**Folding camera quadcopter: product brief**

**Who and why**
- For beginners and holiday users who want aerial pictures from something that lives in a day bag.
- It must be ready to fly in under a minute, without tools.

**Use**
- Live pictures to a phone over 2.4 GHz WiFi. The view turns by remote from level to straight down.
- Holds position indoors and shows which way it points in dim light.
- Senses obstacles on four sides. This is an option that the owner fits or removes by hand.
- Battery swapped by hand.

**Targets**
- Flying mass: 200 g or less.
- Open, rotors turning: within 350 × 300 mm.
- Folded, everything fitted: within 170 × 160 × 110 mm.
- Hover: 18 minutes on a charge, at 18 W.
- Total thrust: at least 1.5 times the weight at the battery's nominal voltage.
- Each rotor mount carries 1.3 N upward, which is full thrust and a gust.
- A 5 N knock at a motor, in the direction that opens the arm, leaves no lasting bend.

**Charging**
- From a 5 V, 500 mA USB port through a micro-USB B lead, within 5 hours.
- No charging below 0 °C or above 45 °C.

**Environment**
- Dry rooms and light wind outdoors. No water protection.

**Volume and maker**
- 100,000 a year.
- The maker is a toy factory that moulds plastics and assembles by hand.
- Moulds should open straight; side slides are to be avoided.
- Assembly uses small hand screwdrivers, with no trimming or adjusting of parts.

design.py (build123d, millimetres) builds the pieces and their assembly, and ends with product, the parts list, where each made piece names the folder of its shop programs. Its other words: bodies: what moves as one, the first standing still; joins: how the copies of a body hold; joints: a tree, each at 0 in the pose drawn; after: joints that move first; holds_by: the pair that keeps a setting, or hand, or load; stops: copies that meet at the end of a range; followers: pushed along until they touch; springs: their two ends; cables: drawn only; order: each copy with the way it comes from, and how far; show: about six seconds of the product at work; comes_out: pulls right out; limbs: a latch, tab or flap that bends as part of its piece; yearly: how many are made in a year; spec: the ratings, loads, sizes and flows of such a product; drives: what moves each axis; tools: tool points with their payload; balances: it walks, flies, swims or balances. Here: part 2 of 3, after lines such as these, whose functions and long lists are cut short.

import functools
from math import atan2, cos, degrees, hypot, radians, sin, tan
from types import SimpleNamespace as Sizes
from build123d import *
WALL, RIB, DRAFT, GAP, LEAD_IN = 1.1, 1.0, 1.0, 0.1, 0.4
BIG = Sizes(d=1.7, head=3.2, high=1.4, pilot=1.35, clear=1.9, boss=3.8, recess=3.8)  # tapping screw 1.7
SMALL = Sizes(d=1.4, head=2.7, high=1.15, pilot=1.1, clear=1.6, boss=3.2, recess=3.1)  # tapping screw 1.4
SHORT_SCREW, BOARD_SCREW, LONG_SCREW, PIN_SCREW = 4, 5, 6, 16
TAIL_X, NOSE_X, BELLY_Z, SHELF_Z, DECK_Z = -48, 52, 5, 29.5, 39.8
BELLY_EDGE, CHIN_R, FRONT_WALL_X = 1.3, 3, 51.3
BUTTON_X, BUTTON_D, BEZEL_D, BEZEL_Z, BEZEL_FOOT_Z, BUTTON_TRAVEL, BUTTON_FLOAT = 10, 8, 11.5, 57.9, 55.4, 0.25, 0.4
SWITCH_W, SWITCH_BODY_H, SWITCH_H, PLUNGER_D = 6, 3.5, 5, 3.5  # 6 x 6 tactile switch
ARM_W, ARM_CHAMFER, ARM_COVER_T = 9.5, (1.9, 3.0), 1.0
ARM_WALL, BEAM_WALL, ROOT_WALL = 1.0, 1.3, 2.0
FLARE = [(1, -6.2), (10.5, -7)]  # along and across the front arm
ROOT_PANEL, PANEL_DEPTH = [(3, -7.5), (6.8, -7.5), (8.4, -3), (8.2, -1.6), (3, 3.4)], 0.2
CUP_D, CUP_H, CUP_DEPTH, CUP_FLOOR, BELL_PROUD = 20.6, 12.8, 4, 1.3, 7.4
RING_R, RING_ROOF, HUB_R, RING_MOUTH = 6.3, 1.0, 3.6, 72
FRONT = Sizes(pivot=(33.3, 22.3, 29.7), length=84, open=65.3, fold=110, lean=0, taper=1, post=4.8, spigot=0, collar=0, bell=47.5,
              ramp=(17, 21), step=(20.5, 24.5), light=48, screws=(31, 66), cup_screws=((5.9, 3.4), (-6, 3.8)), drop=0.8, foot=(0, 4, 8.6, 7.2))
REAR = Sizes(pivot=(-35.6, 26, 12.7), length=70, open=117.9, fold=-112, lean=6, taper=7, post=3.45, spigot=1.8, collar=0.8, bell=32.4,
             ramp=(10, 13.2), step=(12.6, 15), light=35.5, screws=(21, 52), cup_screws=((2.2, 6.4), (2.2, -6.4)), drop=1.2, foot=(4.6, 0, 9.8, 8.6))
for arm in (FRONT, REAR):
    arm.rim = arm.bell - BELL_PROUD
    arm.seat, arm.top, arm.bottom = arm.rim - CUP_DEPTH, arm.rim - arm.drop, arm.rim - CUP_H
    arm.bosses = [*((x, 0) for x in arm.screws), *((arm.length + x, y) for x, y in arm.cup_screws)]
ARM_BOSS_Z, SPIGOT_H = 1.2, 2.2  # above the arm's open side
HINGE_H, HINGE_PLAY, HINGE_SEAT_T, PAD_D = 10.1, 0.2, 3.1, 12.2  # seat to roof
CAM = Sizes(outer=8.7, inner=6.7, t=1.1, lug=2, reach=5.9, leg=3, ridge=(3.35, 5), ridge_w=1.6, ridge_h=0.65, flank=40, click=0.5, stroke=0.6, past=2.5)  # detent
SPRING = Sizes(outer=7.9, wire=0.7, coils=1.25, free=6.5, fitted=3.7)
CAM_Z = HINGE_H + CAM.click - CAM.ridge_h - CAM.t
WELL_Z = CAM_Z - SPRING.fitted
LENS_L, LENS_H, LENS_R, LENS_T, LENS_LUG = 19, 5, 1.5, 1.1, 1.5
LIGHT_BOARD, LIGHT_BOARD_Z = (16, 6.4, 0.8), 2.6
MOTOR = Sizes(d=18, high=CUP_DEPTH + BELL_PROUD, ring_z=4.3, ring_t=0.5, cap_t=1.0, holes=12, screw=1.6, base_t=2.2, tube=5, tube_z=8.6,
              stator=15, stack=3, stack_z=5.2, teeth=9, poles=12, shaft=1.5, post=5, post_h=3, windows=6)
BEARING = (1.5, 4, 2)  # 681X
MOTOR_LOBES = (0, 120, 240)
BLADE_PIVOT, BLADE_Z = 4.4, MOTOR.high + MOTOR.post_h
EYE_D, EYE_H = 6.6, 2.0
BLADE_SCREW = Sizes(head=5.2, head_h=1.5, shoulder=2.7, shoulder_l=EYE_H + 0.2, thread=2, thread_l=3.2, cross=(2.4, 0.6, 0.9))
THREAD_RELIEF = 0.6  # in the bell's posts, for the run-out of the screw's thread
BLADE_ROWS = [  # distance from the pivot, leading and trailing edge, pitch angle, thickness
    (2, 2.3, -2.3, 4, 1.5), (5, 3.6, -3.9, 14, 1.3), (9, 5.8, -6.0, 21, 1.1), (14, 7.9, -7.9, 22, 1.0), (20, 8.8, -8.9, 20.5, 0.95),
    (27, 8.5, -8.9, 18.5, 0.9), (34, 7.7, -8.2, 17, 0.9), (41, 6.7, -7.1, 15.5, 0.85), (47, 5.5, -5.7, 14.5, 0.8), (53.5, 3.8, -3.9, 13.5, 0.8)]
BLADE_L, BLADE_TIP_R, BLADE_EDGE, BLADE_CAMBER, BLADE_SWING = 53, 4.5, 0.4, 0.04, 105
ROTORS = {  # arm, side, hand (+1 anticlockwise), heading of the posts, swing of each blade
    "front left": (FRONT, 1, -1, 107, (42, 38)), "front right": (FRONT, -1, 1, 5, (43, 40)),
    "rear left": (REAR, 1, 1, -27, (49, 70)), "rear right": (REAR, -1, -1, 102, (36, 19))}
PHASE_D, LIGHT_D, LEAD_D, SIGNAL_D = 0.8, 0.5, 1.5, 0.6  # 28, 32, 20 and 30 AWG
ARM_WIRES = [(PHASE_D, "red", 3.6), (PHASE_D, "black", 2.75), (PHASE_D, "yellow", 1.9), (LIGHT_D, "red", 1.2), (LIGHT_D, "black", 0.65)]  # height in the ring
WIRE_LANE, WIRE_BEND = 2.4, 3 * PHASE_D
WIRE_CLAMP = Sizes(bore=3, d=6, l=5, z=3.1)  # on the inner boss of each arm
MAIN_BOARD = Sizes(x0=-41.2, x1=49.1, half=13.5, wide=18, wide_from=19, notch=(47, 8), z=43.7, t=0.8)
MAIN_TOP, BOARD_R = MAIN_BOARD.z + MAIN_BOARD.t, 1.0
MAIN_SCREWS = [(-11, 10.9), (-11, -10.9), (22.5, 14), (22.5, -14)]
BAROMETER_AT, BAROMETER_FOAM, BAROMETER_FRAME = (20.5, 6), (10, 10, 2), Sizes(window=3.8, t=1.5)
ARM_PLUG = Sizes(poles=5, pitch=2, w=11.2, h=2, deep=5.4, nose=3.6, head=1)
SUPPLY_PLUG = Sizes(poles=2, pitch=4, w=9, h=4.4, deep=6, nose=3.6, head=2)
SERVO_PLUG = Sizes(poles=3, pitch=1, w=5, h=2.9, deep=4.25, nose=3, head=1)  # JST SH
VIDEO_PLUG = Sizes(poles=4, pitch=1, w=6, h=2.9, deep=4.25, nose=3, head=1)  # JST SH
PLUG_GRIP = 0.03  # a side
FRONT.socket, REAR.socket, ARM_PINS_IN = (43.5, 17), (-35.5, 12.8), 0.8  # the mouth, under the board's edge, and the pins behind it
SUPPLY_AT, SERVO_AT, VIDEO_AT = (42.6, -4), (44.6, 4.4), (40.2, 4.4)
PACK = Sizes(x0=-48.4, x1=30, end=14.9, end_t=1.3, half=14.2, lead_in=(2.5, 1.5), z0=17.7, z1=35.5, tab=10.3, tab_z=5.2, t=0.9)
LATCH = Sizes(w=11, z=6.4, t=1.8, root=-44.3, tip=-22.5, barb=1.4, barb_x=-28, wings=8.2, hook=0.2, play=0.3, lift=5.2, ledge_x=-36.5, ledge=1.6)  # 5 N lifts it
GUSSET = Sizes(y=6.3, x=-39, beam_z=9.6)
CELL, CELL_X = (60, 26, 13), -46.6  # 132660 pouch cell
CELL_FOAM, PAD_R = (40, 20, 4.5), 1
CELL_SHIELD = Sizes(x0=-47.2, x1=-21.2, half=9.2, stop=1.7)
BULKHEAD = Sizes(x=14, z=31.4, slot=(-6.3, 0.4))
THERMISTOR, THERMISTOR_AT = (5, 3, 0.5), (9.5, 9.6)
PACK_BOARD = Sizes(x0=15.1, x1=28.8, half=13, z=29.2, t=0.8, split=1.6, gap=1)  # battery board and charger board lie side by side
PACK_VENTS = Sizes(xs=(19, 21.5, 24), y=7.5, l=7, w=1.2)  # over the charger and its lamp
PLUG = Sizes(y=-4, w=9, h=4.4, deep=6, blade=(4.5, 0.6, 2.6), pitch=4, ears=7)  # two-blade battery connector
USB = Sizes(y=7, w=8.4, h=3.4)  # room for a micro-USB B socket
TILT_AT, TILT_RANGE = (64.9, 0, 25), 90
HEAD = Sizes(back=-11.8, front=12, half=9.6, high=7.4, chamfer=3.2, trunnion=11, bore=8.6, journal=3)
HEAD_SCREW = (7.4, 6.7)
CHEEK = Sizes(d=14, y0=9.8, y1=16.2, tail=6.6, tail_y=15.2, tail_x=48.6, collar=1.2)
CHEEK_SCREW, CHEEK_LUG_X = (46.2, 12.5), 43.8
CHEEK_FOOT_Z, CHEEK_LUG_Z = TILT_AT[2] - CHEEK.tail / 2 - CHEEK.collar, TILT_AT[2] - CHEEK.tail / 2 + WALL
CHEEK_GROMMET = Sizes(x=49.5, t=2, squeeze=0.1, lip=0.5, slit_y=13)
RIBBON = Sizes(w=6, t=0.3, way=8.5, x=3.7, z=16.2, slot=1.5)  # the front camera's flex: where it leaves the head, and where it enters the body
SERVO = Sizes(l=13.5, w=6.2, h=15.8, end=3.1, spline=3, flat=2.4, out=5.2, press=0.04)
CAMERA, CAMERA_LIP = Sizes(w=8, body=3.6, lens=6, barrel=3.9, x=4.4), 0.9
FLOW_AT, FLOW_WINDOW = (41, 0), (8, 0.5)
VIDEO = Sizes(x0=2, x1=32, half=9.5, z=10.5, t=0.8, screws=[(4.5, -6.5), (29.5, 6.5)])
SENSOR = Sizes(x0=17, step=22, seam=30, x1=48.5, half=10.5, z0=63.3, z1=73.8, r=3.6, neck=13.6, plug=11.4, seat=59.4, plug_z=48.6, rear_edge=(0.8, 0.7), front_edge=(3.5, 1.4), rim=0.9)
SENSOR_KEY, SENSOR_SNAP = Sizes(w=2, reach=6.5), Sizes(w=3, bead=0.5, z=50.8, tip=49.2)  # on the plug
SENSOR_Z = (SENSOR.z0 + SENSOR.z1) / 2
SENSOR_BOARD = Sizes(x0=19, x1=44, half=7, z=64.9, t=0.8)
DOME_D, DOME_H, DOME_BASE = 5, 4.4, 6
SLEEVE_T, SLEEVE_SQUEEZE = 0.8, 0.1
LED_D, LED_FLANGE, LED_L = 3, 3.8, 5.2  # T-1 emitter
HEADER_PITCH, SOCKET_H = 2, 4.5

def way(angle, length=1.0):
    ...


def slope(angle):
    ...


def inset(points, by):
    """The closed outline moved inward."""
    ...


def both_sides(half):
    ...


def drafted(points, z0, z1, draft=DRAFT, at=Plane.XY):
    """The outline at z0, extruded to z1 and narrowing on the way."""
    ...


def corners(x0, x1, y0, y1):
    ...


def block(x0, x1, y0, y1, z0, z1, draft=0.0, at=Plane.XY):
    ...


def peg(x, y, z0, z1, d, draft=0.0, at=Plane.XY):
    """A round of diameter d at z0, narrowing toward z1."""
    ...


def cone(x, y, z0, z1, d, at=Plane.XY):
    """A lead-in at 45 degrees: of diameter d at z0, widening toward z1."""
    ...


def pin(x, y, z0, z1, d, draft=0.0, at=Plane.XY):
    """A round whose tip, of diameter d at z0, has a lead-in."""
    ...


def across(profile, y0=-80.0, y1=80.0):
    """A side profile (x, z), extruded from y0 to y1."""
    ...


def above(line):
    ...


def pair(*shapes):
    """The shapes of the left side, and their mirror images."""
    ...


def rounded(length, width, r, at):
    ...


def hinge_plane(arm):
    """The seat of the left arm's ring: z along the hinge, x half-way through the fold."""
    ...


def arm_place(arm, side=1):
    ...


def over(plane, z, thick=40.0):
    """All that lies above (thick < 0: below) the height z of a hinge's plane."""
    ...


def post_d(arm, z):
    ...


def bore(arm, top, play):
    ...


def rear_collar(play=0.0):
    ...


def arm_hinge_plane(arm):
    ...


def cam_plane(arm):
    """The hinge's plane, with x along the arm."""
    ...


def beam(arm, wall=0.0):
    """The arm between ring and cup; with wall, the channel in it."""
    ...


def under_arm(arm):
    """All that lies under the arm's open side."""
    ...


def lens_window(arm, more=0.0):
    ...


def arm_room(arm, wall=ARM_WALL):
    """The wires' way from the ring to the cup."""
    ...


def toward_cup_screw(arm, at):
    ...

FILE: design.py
def left_arm(arm):
    seat, z = arm_hinge_plane(arm), arm.pivot[2]
    middle, hub = seat.from_local_coords((0, 0, 6)), seat.from_local_coords((0, 0, 3))
    root, ring_top = arm.top - ARM_CHAMFER[1] - 0.05, HINGE_H - HINGE_PLAY
    with BuildPart() as part:
        add(beam(arm))
        if arm is FRONT:  # the root widens toward its stop, and has a sunk panel
            add(drafted([(FLARE[0][0], -4), *FLARE, (arm.ramp[0], -ARM_W / 2 + 0.3), (arm.ramp[0], -4)], z - 0.2, root, 0.55))
            add(drafted(ROOT_PANEL, root - PANEL_DEPTH, root + 1, 0), mode=Mode.SUBTRACT)
        add(peg(middle.X, middle.Y, z - 2, z + 12, 2 * RING_R + 0.07, DRAFT).cut(over(seat, ring_top)))
        with BuildSketch(Plane.XZ.shift_origin((arm.length, 0, 0))):
            r, lean = CUP_D / 2, CUP_H * slope(0.7)
            Polygon((0, arm.bottom), (r, arm.bottom), (r - lean, arm.rim - 0.3), (r - lean - 0.3, arm.rim), (0, arm.rim), align=None)
        revolve(axis=Axis((arm.length, 0, 0), (0, 0, 1)))
        add(peg(arm.length, 0, arm.seat, arm.rim + 1, MOTOR.d + 0.4, -0.7), mode=Mode.SUBTRACT)
        add([arm_room(arm), lens_window(arm, 0.05)], mode=Mode.SUBTRACT)
        # hub and screw bosses
        add(peg(hub.X, hub.Y, z - 2, z + 12, 2 * HUB_R - 0.07, -DRAFT).cut(over(seat, WELL_Z - 0.5)))
        boss_z, cup_floor = arm.bottom + ARM_BOSS_Z, arm.seat - CUP_FLOOR / 2
        add([peg(x, y, boss_z, cup_floor if y else arm.top - 0.5, SMALL.boss, -0.7) for x, y in arm.bosses])
        add([toward_cup_screw(arm, at) * block(hypot(*at), CUP_D / 2 - 0.7, -1, 1, boss_z + 0.3, cup_floor, -0.7) for at in arm.cup_screws])
        add([peg(x, y, arm.bottom, arm.bottom + SHORT_SCREW + 1, SMALL.pilot) for x, y in arm.bosses], mode=Mode.SUBTRACT)
        add(under_arm(arm), mode=Mode.SUBTRACT)
        if arm is REAR:
            add(arm_place(arm).inverse() * rear_collar())
        # bore, the well of the spring and the slots of the cam's legs, with their lead-ins
        widen = slope(arm.taper)
        add([arm_place(arm).inverse() * bore(arm, HINGE_H, HINGE_PLAY), peg(0, 0, WELL_Z, HINGE_H + 2, CAM.outer + 0.2 - 2 * (CAM_Z - CAM.stroke - WELL_Z) * widen, -arm.taper, seat),
             cone(0, 0, ring_top - LEAD_IN, ring_top + 0.1, CAM.outer + 0.2, seat), cone(0, 0, WELL_Z - LEAD_IN, WELL_Z + 0.1, post_d(arm, WELL_Z - 1) + HINGE_PLAY, seat)], mode=Mode.SUBTRACT)
        half = CAM.lug / 2 + GAP - (CAM_Z - CAM.stroke - WELL_Z) * widen
        add(block(-half, half, -RING_R - 1, RING_R + 1, WELL_Z, HINGE_H + 1, -arm.taper, cam_plane(arm)), mode=Mode.SUBTRACT)
        # motor screws and wire slot
        add([peg(arm.length + v.X, v.Y, arm.seat - 2, arm.seat, MOTOR.screw + 0.2) for v in (way(a, MOTOR.holes / 2) for a in MOTOR_LOBES)], mode=Mode.SUBTRACT)
        add(block(arm.length - 8.2, arm.length - 3.4, -2, 2, arm.seat - 2, arm.seat), mode=Mode.SUBTRACT)
    return part.part


@functools.cache
def make_front_arm_left():
    return left_arm(FRONT)


@functools.cache
def make_front_arm_right():
    return mirror(make_front_arm_left(), Plane.XZ)


@functools.cache
def make_rear_arm_left():
    return left_arm(REAR)


@functools.cache
def make_rear_arm_right():
    return mirror(make_rear_arm_left(), Plane.XZ)


def foot(arm, wall=0.0):
    out, aside, top, tip = arm.foot
    under = arm.bottom - ARM_COVER_T
    size = lambda z: tip + (top - tip) * z / under - 2 * wall
    rows = [(wall, size(0) - 1.2 + wall), (0.7 + 0.6 * wall, size(0.7)), (under + 0.5 + 2 * wall, size(under))]
    return Solid.make_loft([rounded(w, w, 0.36 * w, Pos(arm.length + out, aside, z)) for z, w in rows], ruled=True)


def arm_cover(arm):
    under = arm.bottom - ARM_COVER_T
    with BuildPart() as cover:
        with BuildSketch(Plane.XY.offset(under)):
            with Locations(((arm.step[1] + 1 + arm.length) / 2, 0)):
                RectangleRounded(arm.length - arm.step[1] - 1, ARM_W - 0.5, 1)
            with Locations((arm.length, 0)):
                Circle(CUP_D / 2 - 0.2)
        extrude(amount=ARM_COVER_T)
        add(foot(arm))
        # spigot in the cup, screw wells and the foot's core
        spigot = peg(arm.length, 0, arm.bottom, arm.bottom + SPIGOT_H, CUP_D - 2 * ARM_WALL - 0.2, DRAFT)
        room = [toward_cup_screw(arm, at) * block(0, CUP_D, -SMALL.boss / 2 - 0.3, SMALL.boss / 2 + 0.3, arm.bottom + ARM_BOSS_Z, arm.bottom + 3) for at in arm.cup_screws]
        inside = peg(arm.length, 0, arm.bottom + 3, 0, CUP_D - 4 * ARM_WALL - 0.2, DRAFT / 2)
        add(spigot.cut(inside))
        add([peg(x, y, arm.bottom, arm.bottom + ARM_BOSS_Z, SMALL.recess + 1.9) for x, y in arm.bosses[:len(arm.screws)]])
        add([peg(x, y, arm.bottom, arm.bottom + ARM_BOSS_Z, SMALL.recess + 1.9) & spigot for x, y in arm.bosses[len(arm.screws):]])
        add([foot(arm, ARM_WALL) & inside, *room, *(peg(x, y, under, arm.bottom + 0.25, SMALL.recess) for x, y in arm.bosses), *(peg(x, y, under, arm.bottom + 2, SMALL.clear) for x, y in arm.bosses)], mode=Mode.SUBTRACT)
    return cover.part


@functools.cache
def make_front_cover_left():
    return arm_cover(FRONT)


@functools.cache
def make_front_cover_right():
    return mirror(make_front_cover_left(), Plane.XZ)


@functools.cache
def make_rear_cover():
    return arm_cover(REAR)


@functools.cache
def make_lens():
    """A channel whose sides are the arm's two light windows; the light board lies on its ledges."""
    half, width = ARM_W / 2, LIGHT_BOARD[1]
    with BuildPart() as lens:
        with BuildSketch(Plane.XZ):
            RectangleRounded(LENS_L, 2 * LENS_H, LENS_R)
        extrude(amount=half, both=True)
        add(drafted([(-half + 0.12, 0), (half - 0.12, 0), (half, LENS_H), (-half, LENS_H)], -LENS_L, LENS_L, 0, Plane.YZ), mode=Mode.INTERSECT)
        add(block(-LENS_L / 2 - LENS_LUG, LENS_L / 2 + LENS_LUG, -half + BEAM_WALL + 0.15, half - BEAM_WALL - 0.15, LENS_T, 0, DRAFT))  # lugs in the arm's channel
        inner = [(width / 2 - 0.8, LENS_T), (width / 2 - 0.8, LIGHT_BOARD_Z), (half - LENS_T - 0.1, LIGHT_BOARD_Z), (half - LENS_T, LENS_H + 1)]
        add(drafted([*inner, *((-y, z) for y, z in reversed(inner))], -LENS_L, LENS_L, 0, Plane.YZ), mode=Mode.SUBTRACT)
    return lens.part


@functools.cache
def make_wire_clamp():
    """It squeezes the wires against the arm's wall, so that folding doesn't pull at their solder joints."""
    with BuildPart() as clamp:
        Cylinder(WIRE_CLAMP.d / 2, WIRE_CLAMP.l, align=(Align.CENTER, Align.CENTER, Align.MIN))
        Hole(WIRE_CLAMP.bore / 2)
    return clamp.part


@functools.cache
def make_cam():
    """The detent: the spring lifts its ridges into the roof's grooves. Its legs straddle the spring and are in the ring's slots while the spring is still free."""
    with BuildPart() as cam:
        with BuildSketch():
            Circle(CAM.outer / 2)
            Rectangle(CAM.lug, 2 * CAM.reach)
            Circle(CAM.inner / 2, mode=Mode.SUBTRACT)
        extrude(amount=CAM.t)
        add(pair(block(-CAM.ridge_w / 2, CAM.ridge_w / 2, *CAM.ridge, CAM.t, CAM.t + CAM.ridge_h, CAM.flank), block(-CAM.lug / 2, CAM.lug / 2, SPRING.outer / 2 + GAP, CAM.reach, 0, -CAM.leg, REAR.taper)))
    return cam.part


@functools.cache
def make_spring():
    with BuildPart() as spring:
        Cylinder(SPRING.outer / 2, SPRING.fitted, align=(Align.CENTER, Align.CENTER, Align.MIN))
        Hole(SPRING.outer / 2 - SPRING.wire)
    return spring.part


# ==== Propellers
def blade_section(x, lead, trail, pitch, thick):
    """The upper and lower side of a cambered section, from the trailing to the leading edge."""
    chord, parts = lead - trail, (0, 0.2, 0.45, 0.7, 0.88, 1)
    fullness = (0, 0.6, 0.95, 1, 0.7, 0)
    middle = [(trail + chord * f, EYE_H / 2 + (trail + chord * f) * slope(pitch) + BLADE_CAMBER * chord * (4 * f * (1 - f) - 0.6)) for f in parts]
    return [[Vector(x, y, z + s * (BLADE_EDGE + (thick - BLADE_EDGE) * t) / 2) for (y, z), t in zip(middle, fullness)] for s in (1, -1)]


@functools.cache
def make_blade_anticlockwise():
    sections = []
    for row in BLADE_ROWS:
        top, bottom = blade_section(*row)
        sections.append(Wire([Edge.make_spline(top), Edge.make_line(top[-1], bottom[-1]), Edge.make_spline(bottom[::-1]), Edge.make_line(bottom[0], top[0])]))
    with BuildPart() as blade:
        add(Solid.make_loft(sections))
        with BuildSketch(Plane.XY.offset(-5)):  # the round tip
            with Locations((BLADE_L, 0)):
                Rectangle(2 * BLADE_TIP_R, 20)
            with Locations((BLADE_L - BLADE_TIP_R - 2, 0)):
                Ellipse(BLADE_TIP_R + 2, BLADE_TIP_R + 1.3, mode=Mode.SUBTRACT)
        extrude(amount=10, mode=Mode.SUBTRACT)
        Cylinder(EYE_D / 2, EYE_H, align=(Align.CENTER, Align.CENTER, Align.MIN))
        add(peg(0, 0, -1, EYE_H + 1, BLADE_SCREW.shoulder + 0.2), mode=Mode.SUBTRACT)
    return blade.part


@functools.cache
def make_blade_clockwise():
    return mirror(make_blade_anticlockwise(), Plane.XZ)


def cross(span, width):
    a, b = span / 2, width / 2
    return [p for s, t in ((1, 0), (0, 1), (-1, 0), (0, -1)) for p in ((s * a + t * b, t * a - s * b), (s * a - t * b, t * a + s * b), ((s - t) * b, (t + s) * b))]


def blade_screw_profile(shank):
    """Radius and height, from the tip to the top of the head; z = 0 is the shoulder."""
    s = BLADE_SCREW
    top = s.shoulder_l + s.head_h
    return [(0, -s.thread_l), (shank / 2 - 0.2, -s.thread_l), (shank / 2, 0.3 - s.thread_l), (shank / 2, 0), (s.shoulder / 2, 0), (s.shoulder / 2, s.shoulder_l),
            (s.head / 2, s.shoulder_l), (s.head / 2, top - 0.3), (s.head / 2 - 0.3, top), (0, top)]


@functools.cache
def make_blade_screw():
    span, width, deep = BLADE_SCREW.cross
    top = BLADE_SCREW.shoulder_l + BLADE_SCREW.head_h
    with BuildPart() as screw:
        with BuildSketch(Plane.XZ):
            Polygon(*blade_screw_profile(BLADE_SCREW.thread), align=None)
        revolve(axis=Axis.Z)
        add(drafted(cross(span, width), top - deep, top, 0), mode=Mode.SUBTRACT)
    return screw.part


# ==== Bought 1503 outrunner, on its seat
@functools.cache
def make_motor_base():
    with BuildPart() as base:
        with BuildSketch():
            Circle(3.6)
            for a in MOTOR_LOBES:
                with Locations(way(a, MOTOR.holes / 4)):
                    SlotCenterToCenter(MOTOR.holes / 2, 3.4, rotation=a)
        extrude(amount=MOTOR.base_t)
        add(peg(0, 0, 0, MOTOR.tube_z, MOTOR.tube))
        add([peg(0, 0, 0, 1.2 + BEARING[2], BEARING[1]), peg(0, 0, 0, MOTOR.tube_z, BEARING[1] - 0.8), peg(0, 0, MOTOR.tube_z - BEARING[2], MOTOR.tube_z, BEARING[1])], mode=Mode.SUBTRACT)
        add([peg(v.X, v.Y, 0, MOTOR.base_t, MOTOR.screw) for v in (way(a, MOTOR.holes / 2) for a in MOTOR_LOBES)], mode=Mode.SUBTRACT)
    return base.part


@functools.cache
def make_motor_stator():
    with BuildPart() as stator:
        with BuildSketch(Plane.XY.offset(MOTOR.stack_z)):
            Circle(MOTOR.stator / 2)
            Circle(MOTOR.stator / 2 - 0.6, mode=Mode.SUBTRACT)
            with PolarLocations(MOTOR.stator / 2, MOTOR.teeth, 180 / MOTOR.teeth):
                Rectangle(2, 1.2, mode=Mode.SUBTRACT)
            with PolarLocations(5.1, MOTOR.teeth):
                Rectangle(4.2, 1.1)
            Circle(3.4)
            Circle(MOTOR.tube / 2, mode=Mode.SUBTRACT)
        extrude(amount=MOTOR.stack)
    return stator.part


@functools.cache
def make_motor_winding():
    middle = Plane.YZ.location * Pos(0, MOTOR.stack_z + MOTOR.stack / 2)
    with BuildPart() as winding:
        coil = Solid.make_loft([rounded(w, h, 0.45 * w, middle * Pos(0, 0, r)) for r, w, h in ((3.6, 2.2, 4.8), (5.4, 3.3, 5.8), (6.6, 3.0, 5.2))], ruled=True)
        coil = coil.cut(block(3, 8, -0.55, 0.55, MOTOR.stack_z, MOTOR.stack_z + MOTOR.stack))
        add([coil.rotate(Axis.Z, 360 * k / MOTOR.teeth) for k in range(MOTOR.teeth)])
        add(peg(0, 0, MOTOR.ring_z - 0.4, MOTOR.stack_z - 0.3, 10).cut(peg(0, 0, 0, 9, 8)))  # the links between the coils
    return winding.part


@functools.cache
def make_motor_bearing():
    with BuildPart() as bearing:
        Cylinder(BEARING[1] / 2, BEARING[2], align=(Align.CENTER, Align.CENTER, Align.MIN))
        Hole(BEARING[0] / 2)
    return bearing.part


@functools.cache
def make_motor_shaft():
    with BuildPart() as shaft:
        add([peg(0, 0, 0.2, MOTOR.high, MOTOR.shaft), peg(0, 0, 0.4, 1.15, 2.6), peg(0, 0, MOTOR.high - 0.3, MOTOR.high + 0.1, 3.4)])
    return shaft.part


@functools.cache
def make_motor_ring():
    r, inner = MOTOR.d / 2, MOTOR.d / 2 - MOTOR.ring_t
    with BuildPart() as ring:
        with BuildSketch(Plane.XZ):
            Polygon((inner, MOTOR.ring_z), (r, MOTOR.ring_z), (r, MOTOR.high - 0.35), (r - 0.35, MOTOR.high), (inner, MOTOR.high), align=None)
        revolve(axis=Axis.Z)
        with BuildSketch(Plane.XY.offset(MOTOR.stack_z - 0.5)):  # magnets
            with PolarLocations(inner - 0.3, MOTOR.poles):
                Rectangle(0.9, 3)
        extrude(amount=MOTOR.stack + 1)
    return ring.part


@functools.cache
def make_motor_cap():
    r, under = MOTOR.d / 2 - MOTOR.ring_t, MOTOR.high - MOTOR.cap_t
    with BuildPart() as cap:
        with BuildSketch(Plane.XY.offset(under)) as top:
            Circle(r - 1.1)
            Circle(2.9, mode=Mode.SUBTRACT)
            with PolarLocations(5, MOTOR.windows):
                Rectangle(8, 1.5, mode=Mode.SUBTRACT)
            fillet(top.vertices(), 0.7)
        windows = extrude(amount=MOTOR.cap_t, mode=Mode.PRIVATE)
        add([peg(0, 0, under, MOTOR.high, 2 * r).cut(windows), peg(0, 0, MOTOR.tube_z + 0.05, under, 2.8), *(peg(s * BLADE_PIVOT, 0, under, BLADE_Z, MOTOR.post) for s in (1, -1))])
        add([peg(0, 0, 0, MOTOR.high, MOTOR.shaft), peg(0, 0, MOTOR.high - 0.3, MOTOR.high + 0.1, 3.4), *(peg(s * BLADE_PIVOT, 0, under, BLADE_Z, BLADE_SCREW.thread) for s in (1, -1))], mode=Mode.SUBTRACT)
        add([peg(s * BLADE_PIVOT, 0, BLADE_Z - THREAD_RELIEF, BLADE_Z, BLADE_SCREW.thread + 0.1) for s in (1, -1)], mode=Mode.SUBTRACT)
    return cap.part


# ==== Battery
PACK_RIM = PACK.z1 - PACK.t
PACK_BOARD_TOP = PACK_BOARD.z + PACK_BOARD.t
PLUG_TOP, PLUG_Z = PACK_BOARD_TOP + PLUG.h, PACK_BOARD_TOP + PLUG.h / 2
PLUG_X = PACK.x1 + GAP
PLUG_SCREWS = [(PLUG_X + 3, PLUG.y + s * PLUG.ears) for s in (1, -1)]
PACK_RIB_XS, PACK_FLOOR = (17, 25.5), PACK.z0 + PACK.t
PACK_SIDE = [(PACK.x1 - PACK.lead_in[0], -PACK.half), (PACK.x1, PACK.lead_in[1] - PACK.half)]


def pack_box(wall=0.0):
    """The case, with its wider end plate and its tapered nose; with wall, the room in it."""
    if wall:
        return drafted(inset(both_sides([(PACK.x0, -PACK.half), *PACK_SIDE]), wall), PACK.z1, PACK.z0 + wall, 0.6)
    plan = both_sides([(PACK.x0, -PACK.end), (PACK.x0 + PACK.end_t, -PACK.end), (PACK.x0 + PACK.end_t, -PACK.half), *PACK_SIDE])
    chin = across([(PACK.x1 - 2, PACK.z0 - 0.75), (PACK.x1 + 1, PACK.z0 - 0.75), (PACK.x1 + 1, PACK.z0 + 1.5)])
    return drafted(plan, PACK.z1, PACK.z0, 0.6).cut(chin)


def latch_window():
    """Open above the latch, so that the mould needs no slide; the cell shield closes it."""
    l, g = LATCH, GUSSET
    plan = both_sides([(PACK.x0 + 1.6, -g.y), (g.x + 1, -g.y), (g.x + 1, -l.wings - 0.2), (l.tip + 0.4, -l.wings - 0.2)])
    return drafted(plan, l.z + l.t, PACK.z0 + 2, -0.6).cut(block(-55, l.root, -20, 20, 0, g.beam_z))


def shield_plate(play=0.0):
    s = CELL_SHIELD
    return block(s.x0 - play, s.x1 + play, -s.half - play, s.half + play, PACK_FLOOR - RIB, PACK_FLOOR)


def socket_notches():
    return [block(PACK.x1 - 2, 40, y - w / 2, y + w / 2, PACK_BOARD_TOP - 0.3, 40, -DRAFT) for y, w in ((PLUG.y, PLUG.w + 0.2), (USB.y, USB.w))]


def board_posts(z0, z1):
    """Under or over the gap between the two boards."""
    return [block(x - RIB / 2, x + RIB / 2, PACK_BOARD.split - 1, PACK_BOARD.split + 1, z0, z1, -0.7) for x in PACK_RIB_XS]


def pack_vents(z):
    v = PACK_VENTS
    return [Solid.extrude(Face(rounded(v.w, v.l, v.w / 2 - 0.01, Pos(x, v.y, z))), (0, 0, PACK.t)) for x in v.xs]


@functools.cache
def make_battery_tray():
    l, g, s, face = LATCH, GUSSET, CELL_SHIELD, lambda z: PACK.x0 + (PACK.z1 - z) * slope(0.6)
    top, foot = l.z + l.t, l.z - l.barb
    with BuildPart() as tray:
        add(pack_box())
        add([pack_box(PACK.t), block(PACK.x0 + PACK.t, 40, -20, 20, PACK_RIM, 40)], mode=Mode.SUBTRACT)
        # the tab under the end plate; its gussets, and the sunk seat of the cell shield
        tab = [(face(PACK.tab_z), PACK.tab_z), (face(PACK.tab_z) + 1.2, PACK.tab_z), (face(PACK.tab_z) + 1.35, PACK.z0 + 0.5), (face(PACK.z0 + 0.5), PACK.z0 + 0.5)]
        add(across(tab, -PACK.tab, PACK.tab) & block(-60, 0, -PACK.tab, PACK.tab, PACK.z0 + 1, 0, 0.6))
        add(across([(PACK.x0 + 1, l.z), (l.root, l.z), (l.root, g.beam_z), (g.x, PACK.z0), (PACK.x0 + 1, PACK.z0)]) & block(-60, 0, -g.y - RIB, g.y + RIB, l.z, PACK.z0, -0.6))
        add(block(PACK.x0 + 1, s.x1 + RIB, -s.half - RIB, s.half + RIB, PACK_FLOOR - 2 * RIB, PACK.z0))
        add([latch_window(), shield_plate(GAP)], mode=Mode.SUBTRACT)
        # the latch: a tongue with a ledge for the thumb, and a hooked barb on each side
        add([block(l.root - 0.5, l.tip, -l.w / 2, l.w / 2, l.z, top), block(l.ledge_x, l.ledge_x + 1.4, -l.w / 2, l.w / 2, l.z, l.z - l.ledge, 3)])
        barb = [(l.barb_x, top), (l.barb_x, l.z), (l.barb_x - l.hook, foot), (l.barb_x + 1.7, foot), (l.tip, l.z + 0.2), (l.tip, top)]
        add(pair(across(barb, l.w / 2 + 0.4, l.wings), block(l.barb_x, l.tip, l.w / 2, l.w / 2 + 0.4, l.z, top)))
        # the bulkhead that stops the boards and shields the cell, ribs under and between the boards, notches for the sockets, vents
        wall = PACK.half - 0.7
        add([block(BULKHEAD.x, BULKHEAD.x + PACK.t, y0, y1, BULKHEAD.z, PACK.z0 + 0.5, -0.5) for y0, y1 in ((-wall, BULKHEAD.slot[0]), (BULKHEAD.slot[1], wall))])
        add(pair(*(block(x - PACK.t / 2, x + PACK.t / 2, PACK_BOARD.half - 0.8, wall, PACK_BOARD.z, PACK.z0 + 0.5, -0.5) for x in PACK_RIB_XS)))
        add(board_posts(PACK_BOARD.z, PACK.z0 + 0.5))
        dividers = ((BULKHEAD.x + PACK.t / 2, PACK_RIB_XS[0] + 1.5), (PACK_RIB_XS[1] - 1.5, PACK_RIB_XS[1] + 1.5))
        add([block(x0, x1, PACK_BOARD.split - PACK.t / 2, PACK_BOARD.split + PACK.t / 2, PACK_BOARD_TOP - GAP, PACK.z0 + 0.5, -0.7) for x0, x1 in dividers])
        add([*socket_notches(), *pack_vents(PACK.z0)], mode=Mode.SUBTRACT)
    return tray.part


@functools.cache
def make_battery_lid():
    x0, inner = PACK.x0 + PACK.t, PACK.half - PACK.t - 0.1
    with BuildPart() as lid:
        add(drafted(both_sides([(x0, -PACK.half), *PACK_SIDE]), PACK_RIM, PACK.z1, 0))
        chamfer(lid.edges().group_by(Axis.Z)[-1].sort_by(Axis.X)[-1], LEAD_IN)
        add(pair(block(x0 + 0.2, PACK_RIB_XS[-1] + 1, inner - PACK.t, inner, PACK_RIM - 1, PACK_RIM)))
        add(pair(*(block(x - PACK.t / 2, x + PACK.t / 2, PACK_BOARD.half - 0.85, inner - 0.1, PACK_BOARD_TOP, PACK_RIM, -0.5) for x in PACK_RIB_XS)))
        add(board_posts(PACK_BOARD_TOP, PACK_RIM))
        add(pack_vents(PACK_RIM), mode=Mode.SUBTRACT)
    return lid.part


@functools.cache
def make_cell():
    with BuildPart() as cell:
        Box(*CELL, align=(Align.MIN, Align.CENTER, Align.MIN))
        fillet(cell.edges().filter_by(Axis.X), 1.5)
    return cell.part


def pad(length, width, thick):
    with BuildPart() as part:
        with BuildSketch():
            RectangleRounded(length, width, PAD_R)
        extrude(amount=thick)
    return part.part


@functools.cache
def make_cell_foam():
    return pad(*CELL_FOAM)


@functools.cache
def make_cell_shield():
    """It closes the case's floor over the latch; its fin is the latch's backstop."""
    with BuildPart() as shield:
        add([shield_plate(), block(LATCH.barb_x - RIB / 2, LATCH.barb_x + RIB / 2, -3, 3, LATCH.z + LATCH.t + CELL_SHIELD.stop, PACK.z0, -0.5)])
    return shield.part


@functools.cache
def make_thermistor():
    return pad(*THERMISTOR)


@functools.cache
def make_barometer_foam():
    """Dry open-cell foam: it keeps light and draught off the sensor's port."""
    return pad(*BAROMETER_FOAM)


@functools.cache
def make_barometer_frame():
    """Adhesive on both faces; the sensor stands free in its window."""
    with BuildPart() as frame:
        add(pad(*BAROMETER_FOAM[:2], BAROMETER_FRAME.t))
        with BuildSketch():
            RectangleRounded(BAROMETER_FRAME.window, BAROMETER_FRAME.window, PAD_R / 2)
        extrude(amount=BAROMETER_FRAME.t, mode=Mode.SUBTRACT)
    return frame.part


def plug_blades(more=0.0):
    length, thick, high = PLUG.blade
    return [block(PLUG_X - length - more, PLUG_X + 1, y - thick / 2, y + thick / 2, PLUG_Z - high / 2 - more, PLUG_Z + high / 2 + more) for y in (PLUG.y - PLUG.pitch / 2, PLUG.y + PLUG.pitch / 2)]


@functools.cache
def make_battery_socket():
    with BuildPart() as socket:
        add(block(PACK.x1 - PLUG.deep, PACK.x1, PLUG.y - PLUG.w / 2, PLUG.y + PLUG.w / 2, PACK_BOARD_TOP, PLUG_TOP))
        add(plug_blades(0.3), mode=Mode.SUBTRACT)
    return socket.part


@functools.cache
def make_battery_plug():
    with BuildPart() as plug:
        add([block(PLUG_X, PLUG_X + PLUG.deep, PLUG.y - PLUG.w / 2, PLUG.y + PLUG.w / 2, PACK_BOARD_TOP, PLUG_TOP), *plug_blades()])
        with BuildSketch(Plane.XY.offset(PLUG_TOP - RIB)):
            with Locations((PLUG_X + 3, PLUG.y)):
                SlotCenterToCenter(2 * PLUG.ears, 4, rotation=90)
            with Locations(PLUG_SCREWS):
                Circle(SMALL.clear / 2, mode=Mode.SUBTRACT)
        extrude(amount=RIB)
    return plug.part

# ==== Boards
def board(edge, thick, holes=(), d=BIG.clear):
    with BuildPart() as part:
        with BuildSketch() as sketch:
            Polygon(*edge, align=None)
            fillet(sketch.vertices(), BOARD_R)
            with Locations(list(holes) or [(0, 0)]):
                Circle(d / 2, mode=Mode.SUBTRACT if holes else Mode.PRIVATE)
        extrude(amount=thick)
    return part.part


MAIN_EDGE = both_sides([(MAIN_BOARD.x0, -MAIN_BOARD.half), (MAIN_BOARD.wide_from - 4.5, -MAIN_BOARD.half), (MAIN_BOARD.wide_from, -MAIN_BOARD.wide), (MAIN_BOARD.x1, -MAIN_BOARD.wide),
                        (MAIN_BOARD.x1, -MAIN_BOARD.notch[1] - 2), (MAIN_BOARD.notch[0], -MAIN_BOARD.notch[1])])
PACK_EDGE, CHARGER_EDGE = ([(PACK_BOARD.x0, side * PACK_BOARD.half), (PACK_BOARD.x1 - 1.9, side * PACK_BOARD.half), (PACK_BOARD.x1, side * (PACK_BOARD.half - 1.2)),
                            *((x, PACK_BOARD.split + side * PACK_BOARD.gap / 2) for x in (PACK_BOARD.x1, PACK_BOARD.x0))][::-side] for side in (-1, 1))
SENSOR_EDGE = corners(SENSOR_BOARD.x0, SENSOR_BOARD.x1, -SENSOR_BOARD.half, SENSOR_BOARD.half)
LIGHT_EDGE = corners(-LIGHT_BOARD[0] / 2, LIGHT_BOARD[0] / 2, -LIGHT_BOARD[1] / 2, LIGHT_BOARD[1] / 2)


@functools.cache
def make_main_board():
    return board(MAIN_EDGE, MAIN_BOARD.t, MAIN_SCREWS)


@functools.cache
def make_battery_board():
    return board(PACK_EDGE, PACK_BOARD.t)


@functools.cache
def make_charger_board():
    return board(CHARGER_EDGE, PACK_BOARD.t)


@functools.cache
def make_sensor_board():
    return board(SENSOR_EDGE, SENSOR_BOARD.t)


@functools.cache
def make_front_light_board():
    """With white LEDs."""
    return board(LIGHT_EDGE, LIGHT_BOARD[2])


@functools.cache
def make_rear_light_board():
    """With red LEDs, so that the lights show the heading."""
    return board(LIGHT_EDGE, LIGHT_BOARD[2])


@functools.cache
def make_video_board():
    v, top = VIDEO, VIDEO.z + VIDEO.t
    with BuildPart() as module:
        add(board(corners(v.x0, v.x1, -v.half, v.half), v.t, v.screws, SMALL.clear).moved(Pos(0, 0, v.z)))
        add([block(9, 21, -3, 8, top, top + 1.6), block(10, 15, -8.5, -4.5, top, top + 1.2)])  # WiFi processor under its screen, flash memory
        add([block(28, 31.5, -3, 4, top, top + 1.8), block(22.5, 25.5, -4, 4, top, top + 1.8), block(27, 31.5, -9, -4, top, top + 2.8)])  # ribbon and supply sockets
    return module.part


@functools.cache
def make_switch_body():
    with BuildPart() as body:
        Box(SWITCH_W, SWITCH_W, SWITCH_BODY_H, align=(Align.CENTER, Align.CENTER, Align.MIN))
        add(peg(0, 0, SWITCH_BODY_H - 1.5, SWITCH_BODY_H, PLUNGER_D + 0.1), mode=Mode.SUBTRACT)
    return body.part


@functools.cache
def make_switch_plunger():
    with BuildPart() as plunger:
        add(peg(0, 0, SWITCH_BODY_H - 1.5 + BUTTON_TRAVEL, SWITCH_H, PLUNGER_D))
    return plunger.part


# ==== Plugs and sockets of the leads: the socket lies on z = 0, and its mouth at x = 0 faces along x
def plug_nose(s, tight=0.0):
    """With its key, to one side."""
    wall = s.h / 6
    return [block(-s.nose, 0, wall - s.w / 2 - tight, s.w / 2 - wall + tight, wall, s.h - wall), block(-s.nose, 0, s.w / 8, s.w / 4, s.h - wall, s.h)]


def lead_socket(s):
    with BuildPart() as socket:
        Box(s.deep, s.w, s.h, align=(Align.MAX, Align.CENTER, Align.MIN))
        add(plug_nose(s), mode=Mode.SUBTRACT)
    return socket.part


def lead_plug(s):
    with BuildPart() as plug:
        Box(s.head, s.w - 0.6, s.h, align=(Align.MIN, Align.CENTER, Align.MIN))
        add(plug_nose(s, PLUG_GRIP))
    return plug.part


@functools.cache
def make_arm_socket():
    return lead_socket(ARM_PLUG)


@functools.cache
def make_arm_plug():
    return lead_plug(ARM_PLUG)


@functools.cache
def make_supply_socket():
    return lead_socket(SUPPLY_PLUG)


@functools.cache
def make_supply_plug():
    return lead_plug(SUPPLY_PLUG)


@functools.cache
def make_servo_socket():
    return lead_socket(SERVO_PLUG)


@functools.cache
def make_servo_plug():
    return lead_plug(SERVO_PLUG)


@functools.cache
def make_video_socket():
    return lead_socket(VIDEO_PLUG)


@functools.cache
def make_video_plug():
    return lead_plug(VIDEO_PLUG)


# ==== Tilting camera, about its axis
def head_skin(wall=0.0):
    """The upper half of the head, or of the room in it."""
    h, c = HEAD, HEAD.chamfer - 0.6 * wall
    back, front, high = h.back + wall, h.front - wall, h.high - wall
    profile = [(back, -wall), (back + 0.1, high - c), (back + c, high), (front - c + 1, high), (front - 0.1, high - c + 1), (front, -wall)]
    return across(profile) & drafted(corners(-20, 20, -h.half + wall, h.half - wall), -wall, 10)


def head_bores():
    return [peg(0, 0, -15, 15, HEAD.bore, at=Plane.XZ), peg(0, 0, 5, 15, CAMERA.lens + 0.1, at=Plane.YZ)]


def head_half():
    h, s, c = HEAD, SERVO, CAMERA
    with BuildPart() as half:
        add([head_skin(), peg(0, 0, -h.half - h.journal, h.half + h.journal, h.trunnion, at=Plane.XZ) & block(-9, 9, -15, 15, 0, 9)])
        add([head_skin(WALL), *head_bores()], mode=Mode.SUBTRACT)
        # ribs that pinch the servo and seat the camera module
        add(pair(block(-8, 1.5, 2.5, 2.5 + RIB, 0, h.high - 0.5, -0.5), block(c.x + 0.5, c.x + c.body + 1.5, c.lens / 2 + 0.2, c.lens / 2 + 2.2, 0, h.high - 0.5, -0.5)))
        add([block(-9, s.end, -5, 5, -1, s.w / 2 - 0.02), block(c.x - 0.05, c.x + c.body + 0.05, -5, 5, -1, c.w / 2 + 0.05), peg(0, 0, c.x + 1, 15, c.lens + 0.1, at=Plane.YZ)], mode=Mode.SUBTRACT)
        add(pair(peg(*HEAD_SCREW, 0, h.high - 0.5, SMALL.boss + 1.8, -0.5)))
    return half.part


@functools.cache
def make_camera_top():
    c, roof = CAMERA, HEAD.high - 0.5
    back, front, side = c.x - GAP, c.x + c.body + GAP, c.w / 2 + GAP
    with BuildPart() as top:
        add(head_half())
        # the seat ends in lips behind the camera module, beside its ribbon
        add(pair(block(back - CAMERA_LIP, front + CAMERA_LIP, c.lens / 2 + 0.2, c.lens / 2 + 2.2, 0, roof, -0.5)))
        add(block(back, front, -side, side, 0, side, 0.5), mode=Mode.SUBTRACT)
        add(pair(peg(*HEAD_SCREW, 0, SHORT_SCREW, SMALL.pilot)), mode=Mode.SUBTRACT)
    return top.part


@functools.cache
def make_camera_bottom():
    with BuildPart() as bottom:
        add(head_half().mirror(Plane.XY))
        add(pair(peg(*HEAD_SCREW, 0, -2, SMALL.clear), peg(*HEAD_SCREW, -RIB, -9, SMALL.recess - 0.2, -0.5)), mode=Mode.SUBTRACT)
        add(block(RIBBON.x - RIB / 2, RIBBON.x + RIB / 2, -RIBBON.way / 2, RIBBON.way / 2, -HEAD.high, WALL - HEAD.high), mode=Mode.SUBTRACT)
    return bottom.part


def servo_spline(y0, y1, press=0.0):
    half = (SERVO.flat - press) / 2
    return peg(0, 0, -y0, -y1, SERVO.spline - press, at=Plane.XZ) & block(-half, half, -30, 30, -3, 3)


def cheek_room():
    c, half = CHEEK, CHEEK.tail / 2 - WALL
    return [peg(0, 0, -c.y0, -c.y1 + WALL + 0.3, HEAD.trunnion + 0.25, 0.5, Plane.XZ), cone(0, 0, -c.y0 - 0.3, -c.y0, HEAD.trunnion + 0.2, Plane.XZ), block(c.tail_x - TILT_AT[0] - 0.1, -3, -half, half, -c.y0, -c.tail_y + WALL + 0.1, 0.5, Plane.XZ)]


def lug_slot():
    """For the cheek's screw: open to the inside, so that it needs no slide."""
    x, foot = CHEEK_SCREW[0] - TILT_AT[0], CHEEK_FOOT_Z - TILT_AT[2]
    return Solid.extrude(Face(rounded(BIG.clear, 2 * (CHEEK_SCREW[1] - CHEEK.y0) + BIG.clear, BIG.clear / 2 - 0.01, Pos(x, CHEEK.y0, foot))), (0, 0, CHEEK_LUG_Z - CHEEK_FOOT_Z))


def cheek():
    """The left cheek: a round cap on a channel. Its collars straddle the body's front wall, and its lug is screwed down behind it."""
    c, wall_x, half = CHEEK, FRONT_WALL_X - TILT_AT[0], CHEEK.tail / 2
    tail = c.tail_x - TILT_AT[0]
    with BuildPart() as part:
        with BuildSketch():
            Polygon((0, c.y0), (c.d / 2, c.y0), (c.d / 2 - 0.1, c.y1 - 1), (c.d / 2 - 1.1, c.y1), (0, c.y1), align=None)
        revolve(axis=Axis.Y)
        grip = [(tail, half + c.collar), (wall_x - 0.95, half + c.collar), (wall_x - 0.95, half), (wall_x + 0.45, half), (wall_x + 0.45, half + c.collar), (wall_x + 1.7, half + c.collar), (wall_x + 1.7, half), (-3, half)]
        lug = [(CHEEK_LUG_X - TILT_AT[0], z - TILT_AT[2]) for z in (CHEEK_FOOT_Z, CHEEK_LUG_Z)]
        add(drafted([*both_sides(grip)[:-1], *lug, (tail, WALL - half)], -c.y0, -c.tail_y, 0.5, Plane.XZ))
        add([*cheek_room(), lug_slot()], mode=Mode.SUBTRACT)
    return part.part


@functools.cache
def make_cheek_left():
    g, half = CHEEK_GROMMET, CHEEK.tail / 2 - WALL
    x0, x1 = g.x + g.squeeze - TILT_AT[0], g.x + g.t - g.squeeze - TILT_AT[0]
    with BuildPart() as part:
        add(cheek())
        # lips that hold the grommet
        lips = [block(a, b, half - g.lip, half + 0.5, -CHEEK.y0, 0.5 - CHEEK.tail_y, -0.5, Plane.XZ) for a, b in ((x0 - 0.9, x0), (x1, x1 + 0.9))]
        add([*lips, *(lip.mirror(Plane.XY) for lip in lips)])
    return part.part


@functools.cache
def make_cheek_right():
    with BuildPart() as part:
        add(cheek().mirror(Plane.XZ))
        add(peg(0, 0, CHEEK.y0 + 0.3, CHEEK.y1 - 0.8, SERVO.spline + 2.2, -0.5, Plane.XZ))
        add(servo_spline(-CHEEK.y0, -SERVO.h / 2 - SERVO.out - 0.3, SERVO.press), mode=Mode.SUBTRACT)
        add(cone(0, 0, CHEEK.y0 + 0.7, CHEEK.y0 + 0.3, SERVO.flat, Plane.XZ), mode=Mode.SUBTRACT)
    return part.part


@functools.cache
def make_cheek_grommet():
    """It fills the left cheek's channel; the servo's wires are laid into its slit from the channel's open side."""
    g, half = CHEEK_GROMMET, CHEEK.tail / 2 - WALL + CHEEK_GROMMET.squeeze
    with BuildPart() as grommet:
        with BuildSketch():
            Polygon(*corners(CHEEK.y0 + GAP, CHEEK.tail_y - WALL - GAP, -half, half), align=None)
            with Locations((g.slit_y, 0)):
                Rectangle(CHEEK.tail, LIGHT_D, align=(Align.MAX, Align.CENTER), mode=Mode.SUBTRACT)
        extrude(amount=g.t)
    return grommet.part


@functools.cache
def make_servo_case():
    s = SERVO
    with BuildPart() as case:
        add(block(s.end - s.l, s.end, -s.h / 2, s.h / 2, -s.w / 2, s.w / 2))
        fillet(case.edges().filter_by(Axis.Y), 0.8)
        add(peg(0, 0, s.h / 2 - 3, s.h / 2, s.spline + 0.06, at=Plane.XZ), mode=Mode.SUBTRACT)
    return case.part


@functools.cache
def make_servo_output():
    s = SERVO
    with BuildPart() as output:
        add([peg(0, 0, s.h / 2 - 2.95, s.h / 2 + 1.5, s.spline, at=Plane.XZ), servo_spline(-s.h / 2, -s.h / 2 - s.out)])
    return output.part


@functools.cache
def make_camera_module():
    """Sensor and lens holder, looking along z."""
    c = CAMERA
    with BuildPart() as module:
        Box(c.w, c.w, c.body, align=(Align.CENTER, Align.CENTER, Align.MIN))
        add(peg(0, 0, c.body, c.body + c.barrel, c.lens))
        add(peg(0, 0, c.body + c.barrel, c.body + c.barrel - 0.6, c.lens - 1.5, 60), mode=Mode.SUBTRACT)
    return module.part


@functools.cache
def make_flow_camera():
    with BuildPart() as module:
        Box(CAMERA.w, CAMERA.w, CAMERA.body, align=(Align.CENTER, Align.CENTER, Align.MIN))
        add(peg(0, 0, 0, -0.8, CAMERA.lens - 1.4))
    return module.part


@functools.cache
def make_belly_window():
    with BuildPart() as window:
        Cylinder(FLOW_WINDOW[0] / 2, FLOW_WINDOW[1], align=(Align.CENTER, Align.CENTER, Align.MIN))
    return window.part


# ==== Obstacle module
SENSOR_BOARD_TOP = SENSOR_BOARD.z + SENSOR_BOARD.t
EMITTERS = [((SENSOR.x0 + 4.4, 0), 180), ((SENSOR.x1 - 4.9, 0), 0), ((SENSOR.seam, SENSOR.half - 2.4), 90), ((SENSOR.seam, 2.4 - SENSOR.half), -90)]  # flange, heading
HEADER_XS = [SENSOR.seam + HEADER_PITCH * (k - 1.5) for k in range(4)]


def sensor_skin(rows, wall=0.0):
    s = SENSOR
    return Solid.make_loft([rounded(2 * (s.half - by - wall), s.z1 - s.z0 - 2 * (by + wall), max(s.r - by / 2 - wall, 1), Plane.YZ.location * Pos(0, SENSOR_Z, x)) for x, by in rows], ruled=True)


def sensor_room(end, chamfered, wall=WALL):
    """The room in a shell, with the bores of its neck, dome and side emitters."""
    s, out, (run, fall) = SENSOR, 1 if end > SENSOR.seam else -1, chamfered
    return [sensor_skin([(s.seam - out, 0), (end - out * (run + 0.7 * wall), 0.3), (end - out * 1.2 * wall, 0.3 + max(fall - 0.6 * wall, 0))], wall),
            peg(s.seam, 0, s.plug_z - 1, s.z0 + 2, s.plug - 2 * RIB), peg(s.seam, 0, SENSOR_Z, 80, DOME_D + 0.1), peg(s.seam, SENSOR_Z, -20, 20, LED_D + 0.1, at=Plane.XZ)]


def sensor_shell(end, chamfered, step=()):
    """One of the two cups that meet at the emitters and the dome."""
    s, out = SENSOR, 1 if end > SENSOR.seam else -1
    run, fall = chamfered
    with BuildPart() as shell:
        add(sensor_skin([(s.seam, 0), *step, (end - out * run, 0.33 if step else 0.2), (end, 0.2 + fall)]))
        add([peg(s.seam, 0, s.seat, s.z0 + 0.6, s.neck) & above([(s.seam - 10, s.seat + 0.15), (s.seam, s.seat), (s.seam + 10, s.seat + 0.15)]), pin(s.seam, 0, s.plug_z, s.seat + 0.5, s.plug), *pair(peg(s.seam, SENSOR_Z, 0.8 - s.half, -s.half - 1.8, LED_D + 2, at=Plane.XZ))])
        if step:  # the rear face lies sunk inside a rim
            add(sensor_skin([(end, 0.2 + fall + s.rim), (end + 0.25, 0.25 + fall + s.rim)]), mode=Mode.SUBTRACT)
        add(peg(0, SENSOR_Z, end - out * 0.5, end + out * 0.4, 5.6 if step else 6.2, at=Plane.YZ))
        add([*sensor_room(end, chamfered), block(s.seam, s.seam - out * 20, -20, 20, 40, 80)], mode=Mode.SUBTRACT)
        add(peg(0, SENSOR_Z, s.seam, end + out, LED_D + 0.1, at=Plane.YZ), mode=Mode.SUBTRACT)
        # rails under the board
        add(pair(block(4.8, 4.8 + RIB, s.z0 + 0.6, SENSOR_BOARD.z - 0.12, s.seam, end - out * (run + 0.3), -0.6, Plane.YZ)))
    return shell.part


@functools.cache
def make_sensor_rear():
    s, snap, r = SENSOR, SENSOR_SNAP, SENSOR.plug / 2
    with BuildPart() as bead:
        with BuildSketch(Plane.XZ):
            Polygon((r - 0.3, snap.tip), (r, snap.tip), (r + snap.bead, snap.z - 0.7), (r + snap.bead, snap.z - 0.45), (r, snap.z + 0.05), (r - 0.3, snap.z + 0.05), align=None)
        revolve(axis=Axis.Z)
        add(block(-2 * r, 0, -snap.w / 2, snap.w / 2, s.plug_z, s.seat), mode=Mode.INTERSECT)
    with BuildPart() as shell:
        add(sensor_shell(s.x0, s.rear_edge, [(s.step + 0.3, 0.1), (s.step, 0.28)]))
        add(pair(peg(6.1, SENSOR_Z, s.x0 - 1, s.x0 + 0.4, 4, at=Plane.YZ)), mode=Mode.SUBTRACT)
        # the plug's snap tongue, which ends above the socket; its bead catches under the cover's collar
        add([*pair(block(s.x0, s.seam, snap.w / 2, snap.w / 2 + RIB, s.plug_z, s.seat)), block(s.x0, s.seam, -snap.w / 2, snap.w / 2, s.plug_z, snap.tip)], mode=Mode.SUBTRACT)
        add(Pos(s.seam, 0) * bead.part)
        # tongues that locate the front shell
        add(pair(block(4.3, 6.5, s.z1 - WALL - 1.05, s.z1 - WALL - 0.08, s.seam + 1.5, s.x0 + 1.1, -0.8, Plane.YZ)))
    return shell.part


@functools.cache
def make_sensor_front():
    s, key = SENSOR, SENSOR_KEY
    with BuildPart() as shell:
        add(sensor_shell(s.x1, s.front_edge))
        # the key enters the cover 7 before the pins meet their socket
        inner, outer = s.seam + s.plug / 2 - 0.5, s.seam + key.reach
        add(across([(inner, s.plug_z + LEAD_IN), (outer - LEAD_IN, s.plug_z + LEAD_IN), (outer, s.plug_z + 2 * LEAD_IN), (outer, s.seat + 0.5), (inner, s.seat + 0.5)], -key.w / 2, key.w / 2))
    return shell.part


@functools.cache
def make_receiver_sleeve():
    """Squeezed between board and roof, it screens the receiver from the emitters' backs."""
    top, r = SENSOR.z1 - WALL + SLEEVE_SQUEEZE, DOME_BASE / 2 - SLEEVE_SQUEEZE / 2
    with BuildPart() as sleeve:
        with BuildSketch(Plane.XZ):
            Polygon((r + 0.07, SENSOR_BOARD_TOP), (r + SLEEVE_T + 0.07, SENSOR_BOARD_TOP), (r + SLEEVE_T, top - 0.2), (r + SLEEVE_T - 0.2, top), (r, top), align=None)
        revolve(axis=Axis.Z)
    return sleeve.part


@functools.cache
def make_emitter():
    """Looking along x from its flange, its two leads bent down to the board."""
    drop = SENSOR_BOARD_TOP - SENSOR_Z
    with BuildPart() as led:
        add([peg(0, 0, 0, 1, LED_FLANGE, at=Plane.YZ), peg(0, 0, 1, LED_L - LED_D / 2, LED_D, at=Plane.YZ), Solid.make_sphere(LED_D / 2 - 0.01).moved(Pos(LED_L - LED_D / 2, 0))])
        add(pair(across([(0, 0.25), (-2, 0.25), (-2, drop + 0.4), (-3.2, drop + 0.4), (-3.2, drop), (-1.5, drop), (-1.5, -0.25), (0, -0.25)], 1.0, 1.5)))
    return led.part


@functools.cache
def make_receiver():
    top = SENSOR.z1 + DOME_H - DOME_D / 2
    with BuildPart() as dome:
        with BuildSketch(Plane.XZ):
            with BuildLine():
                Polyline((0, top + DOME_D / 2), (0, SENSOR.z1 - 2.1), (DOME_BASE / 2, SENSOR.z1 - 2.1), (DOME_BASE / 2, SENSOR.z1 - WALL - 0.1), (DOME_D / 2, SENSOR.z1 - WALL - 0.1), (DOME_D / 2, top))
                CenterArc((0, top), DOME_D / 2, 0, 90)
            make_face()
        revolve(axis=Axis.Z)
        add([block(x - 0.25, x + 0.25, -0.25, 0.25, SENSOR_BOARD_TOP, SENSOR.z1 - 2) for x in (-2, 0, 2)])
    return dome.part


def header_pins(more=0.0):
    return [block(x - 0.25, x + 0.25, -0.25, 0.25, MAIN_TOP + 1 - more, MAIN_TOP + SOCKET_H + 1) for x in HEADER_XS]


@functools.cache
def make_sensor_header():
    with BuildPart() as header:
        add([block(SENSOR.seam - 4, SENSOR.seam + 4, -1, 1, MAIN_TOP + SOCKET_H + 0.2, SENSOR_BOARD.z), *header_pins()])
    return header.part


@functools.cache
def make_sensor_socket():
    with BuildPart() as socket:
        add(block(SENSOR.seam - 4.2, SENSOR.seam + 4.2, -1.2, 1.2, MAIN_TOP, MAIN_TOP + SOCKET_H))
        add(header_pins(0.4), mode=Mode.SUBTRACT)
    return socket.part


# ==== Standard screws: the head bears on z = 0
@functools.cache
def make_screw(d, head, high, length, point):
    with BuildPart() as screw:
        with BuildSketch(Plane.XZ):
            Polygon((0, -length), (0.15 if point > 0.5 else d / 2 - point, -length), (d / 2, point - length), (d / 2, 0), (head / 2, 0), (head / 2, high / 2), (head / 3, high), (0, high), align=None)
        revolve(axis=Axis.Z)
        add(drafted(cross(head / 2, 0.4), high - 0.7, high, 0), mode=Mode.SUBTRACT)
    return screw.part


def tapping(size, length):
    return make_screw(size.d, size.head, size.high, length, 0.8 * size.d)


# ==== Places
UNDER = Rot(180, 0, 0)
ARMS = {name: arm_place(arm, side) for name, (arm, side, *_) in ROTORS.items()}
MOTORS = {name: ARMS[name] * Pos(arm.length, 0, arm.seat) for name, (arm, *_) in ROTORS.items()}
BELLS = {name: Location(MOTORS[name].position, (0, 0, heading)) for name, (*_, heading, _) in ROTORS.items()}
BLADES = {(name, k): BELLS[name] * Rot(0, 0, 180 * k) * Pos(BLADE_PIVOT, 0, BLADE_Z) * Rot(0, 0, swing) for name, (*_, swings) in ROTORS.items() for k, swing in enumerate(swings)}
TILT = Pos(*TILT_AT)
FRONT_SPLAY = 200  # the folded front blades lie back along their arm, a little off the body
REAR_SPLAY, REAR_TUCK = 40, 28  # the rear blades trail while they pass the front legs, then lie along the nose


def flip(v, side):
    return [round(v[0], 4), round(side * v[1], 4), round(v[2], 4)]


def hinge_axis(arm, side):
    return flip(tuple(hinge_plane(arm).z_dir), side)


def in_hinge(arm, side, z):
    """On the hinge's axis at the height z, x along the open arm."""
    seat = Plane(arm_place(arm) * cam_plane(arm).location).offset(z)
    return Plane(flip(tuple(seat.origin), side), x_dir=flip(tuple(seat.x_dir), side), z_dir=hinge_axis(arm, side)).location


def mirrored(x, y, z):
    return [Pos(x, s * y, z) for s in (1, -1)]


def upright(at, s):
    """The place of a socket whose mouth faces up."""
    return Pos(at[0] + s.h / 2, at[1], MAIN_TOP + s.deep) * Rot(0, -90, 0)


def poles(s, middle):
    return [middle + s.pitch * (k - (s.poles - 1) / 2) for k in range(s.poles)]


ARM_SOCKETS = [Location((arm.socket[0], side * arm.socket[1], MAIN_BOARD.z), (0, 0, 90 * side)) * UNDER for arm, side, *_ in ROTORS.values()]
SUPPLY_SOCKET, SERVO_SOCKET, VIDEO_SOCKET = Pos(*SUPPLY_AT, MAIN_TOP), upright(SERVO_AT, SERVO_PLUG), upright(VIDEO_AT, VIDEO_PLUG)


# ==== Wires
LIGHT_PADS = [(-6.4, 0.9), (-6.4, -0.9)]
FRONT.pads, REAR.pads = ([(x, arm.socket[1] - ARM_PINS_IN) for x in poles(ARM_PLUG, arm.socket[0])[::step]] for arm, step in ((FRONT, 1), (REAR, -1)))
SUPPLY_PADS = [(SUPPLY_AT[0] - 4, y) for y in poles(SUPPLY_PLUG, SUPPLY_AT[1])[::-1]]
SERVO_PADS, VIDEO_PADS = ([(x, y) for y in poles(s, middle)] for s, (x, middle) in ((SERVO_PLUG, SERVO_AT), (VIDEO_PLUG, VIDEO_AT)))
CELL_PADS, THERMISTOR_PADS = [(18, -1), (18, -4.9)], [(16.6, THERMISTOR_AT[1] + y) for y in (0.8, -0.8)]
CHARGER_PADS, CHARGE_PADS = [(19.4, 3.4), (21.4, 3.4)], [(20.4, -3), (23.4, -3.4)]  # on the charger board, on the battery board
DROP_X = 49.4  # the supply and video leads pass the board's notch here
ANTENNA_PAD = (13.5, -11.5)
UP, DOWN, AHEAD, BACK = [0, 0, 1], [0, 0, -1], [1, 0, 0], [-1, 0, 0]


def arm_wires(name):
    """Three phases and two light wires: along the arm, round the hub, and up beside the deck to their plug. The slack of the fold stays outside the battery tunnel."""
    arm, side = ROTORS[name][:2]
    lane, place, seat, wires = (1 if arm is FRONT else -1), arm_place(arm), arm_hinge_plane(arm), []
    for k, (d, colour, high) in enumerate(ARM_WIRES):
        z = arm.bottom + high + 3.5
        in_ring = lambda p: (p.X, p.Y, arm.pivot[2] + high - p.X * seat.z_dir.X - p.Y * seat.z_dir.Y)
        if d == PHASE_D:
            y = lane * (1 - k)
            run = [((arm.length - 4.8, y, arm.seat + MOTOR.ring_z - 0.4), DOWN), ((arm.length - 4.8, y, arm.seat - 1), DOWN), ((arm.length - 8.6, y, arm.bottom + 5.2 - 0.6 * k), BACK),
                   ((arm.screws[1] + 1, WIRE_LANE * lane, z), BACK)]
        else:
            x, y = LIGHT_PADS[k - 3]
            run = [((arm.light + x, y * side, arm.bottom + LIGHT_BOARD_Z + LIGHT_BOARD[2] + d / 2), BACK)]
        run += [((arm.screws[0], (WIRE_CLAMP.d / 2 - 0.2) * lane, z), BACK), (in_ring(Vector(RING_R + 2, (WIRE_LANE - 1.1) * lane)), BACK)]
        run += [(in_ring(seat.from_local_coords((0, 0, 4.5)) + way(lane * angle, 4.5)), tuple(way(lane * (angle + 90)))) for angle in (35, 80, 125, 165)]
        through = [[f"{name} arm", flip(tuple((place * Pos(*p)).position), side), flip(tuple(Vector(*v).rotate(Axis.Z, arm.open)), side)] for p, v in run]
        x, (px, py, pz), head = arm.pads[k][0], arm.pivot, arm.socket[1] + ARM_PLUG.head
        level, rise = MAIN_BOARD.z - ARM_PLUG.h / 2 + 0.1, head + WIRE_BEND
        if arm is FRONT:
            run = [((px - 0.6, py - 4.5, pz + high), (1, -0.14, 0)), ((px + 4.2, py - 5.2, pz + high), AHEAD), ((x + 0.3, rise, level - WIRE_BEND - 0.2), (-0.15, 0, 1))]
        else:
            bunch = px - 2.5 + (x - arm.socket[0]) / 3
            run = [((px - 0.6, py - 6.8, pz + high), (-0.45, -1, 0.1)), ((bunch, rise, pz + high + 4.5), UP),
                   ((x, rise, PACK.z1 - 4), UP), ((x, rise, level - WIRE_BEND), UP)]
        through += [["body", flip(p, side), flip(v, side)] for p, v in (*run, ((x, head, level), (0, -1, 0)))]
        wires.append({"d": d, "finish": f"{colour} plastic", "through": through})
    return wires


def over_edge(x, y, s, drop):
    """From an upright plug, in an arch over the main board's front edge."""
    top = MAIN_TOP + s.deep + s.head
    return [("body", (x, y, top), UP), ("body", ((x + drop) / 2, y, top + (drop - x) / 2), AHEAD), ("body", (drop, y, top), DOWN), ("body", (drop, y, DECK_Z - 4), DOWN)]


def cable(d, colour, *through):
    return {"d": d, "finish": f"{colour} plastic", "through": [[body, list(p), list(v)] for body, p, v in through]}


if __name__ == "__main__":
    long_screw, board_screw, short_screw = tapping(BIG, LONG_SCREW), tapping(BIG, BOARD_SCREW), tapping(SMALL, SHORT_SCREW)
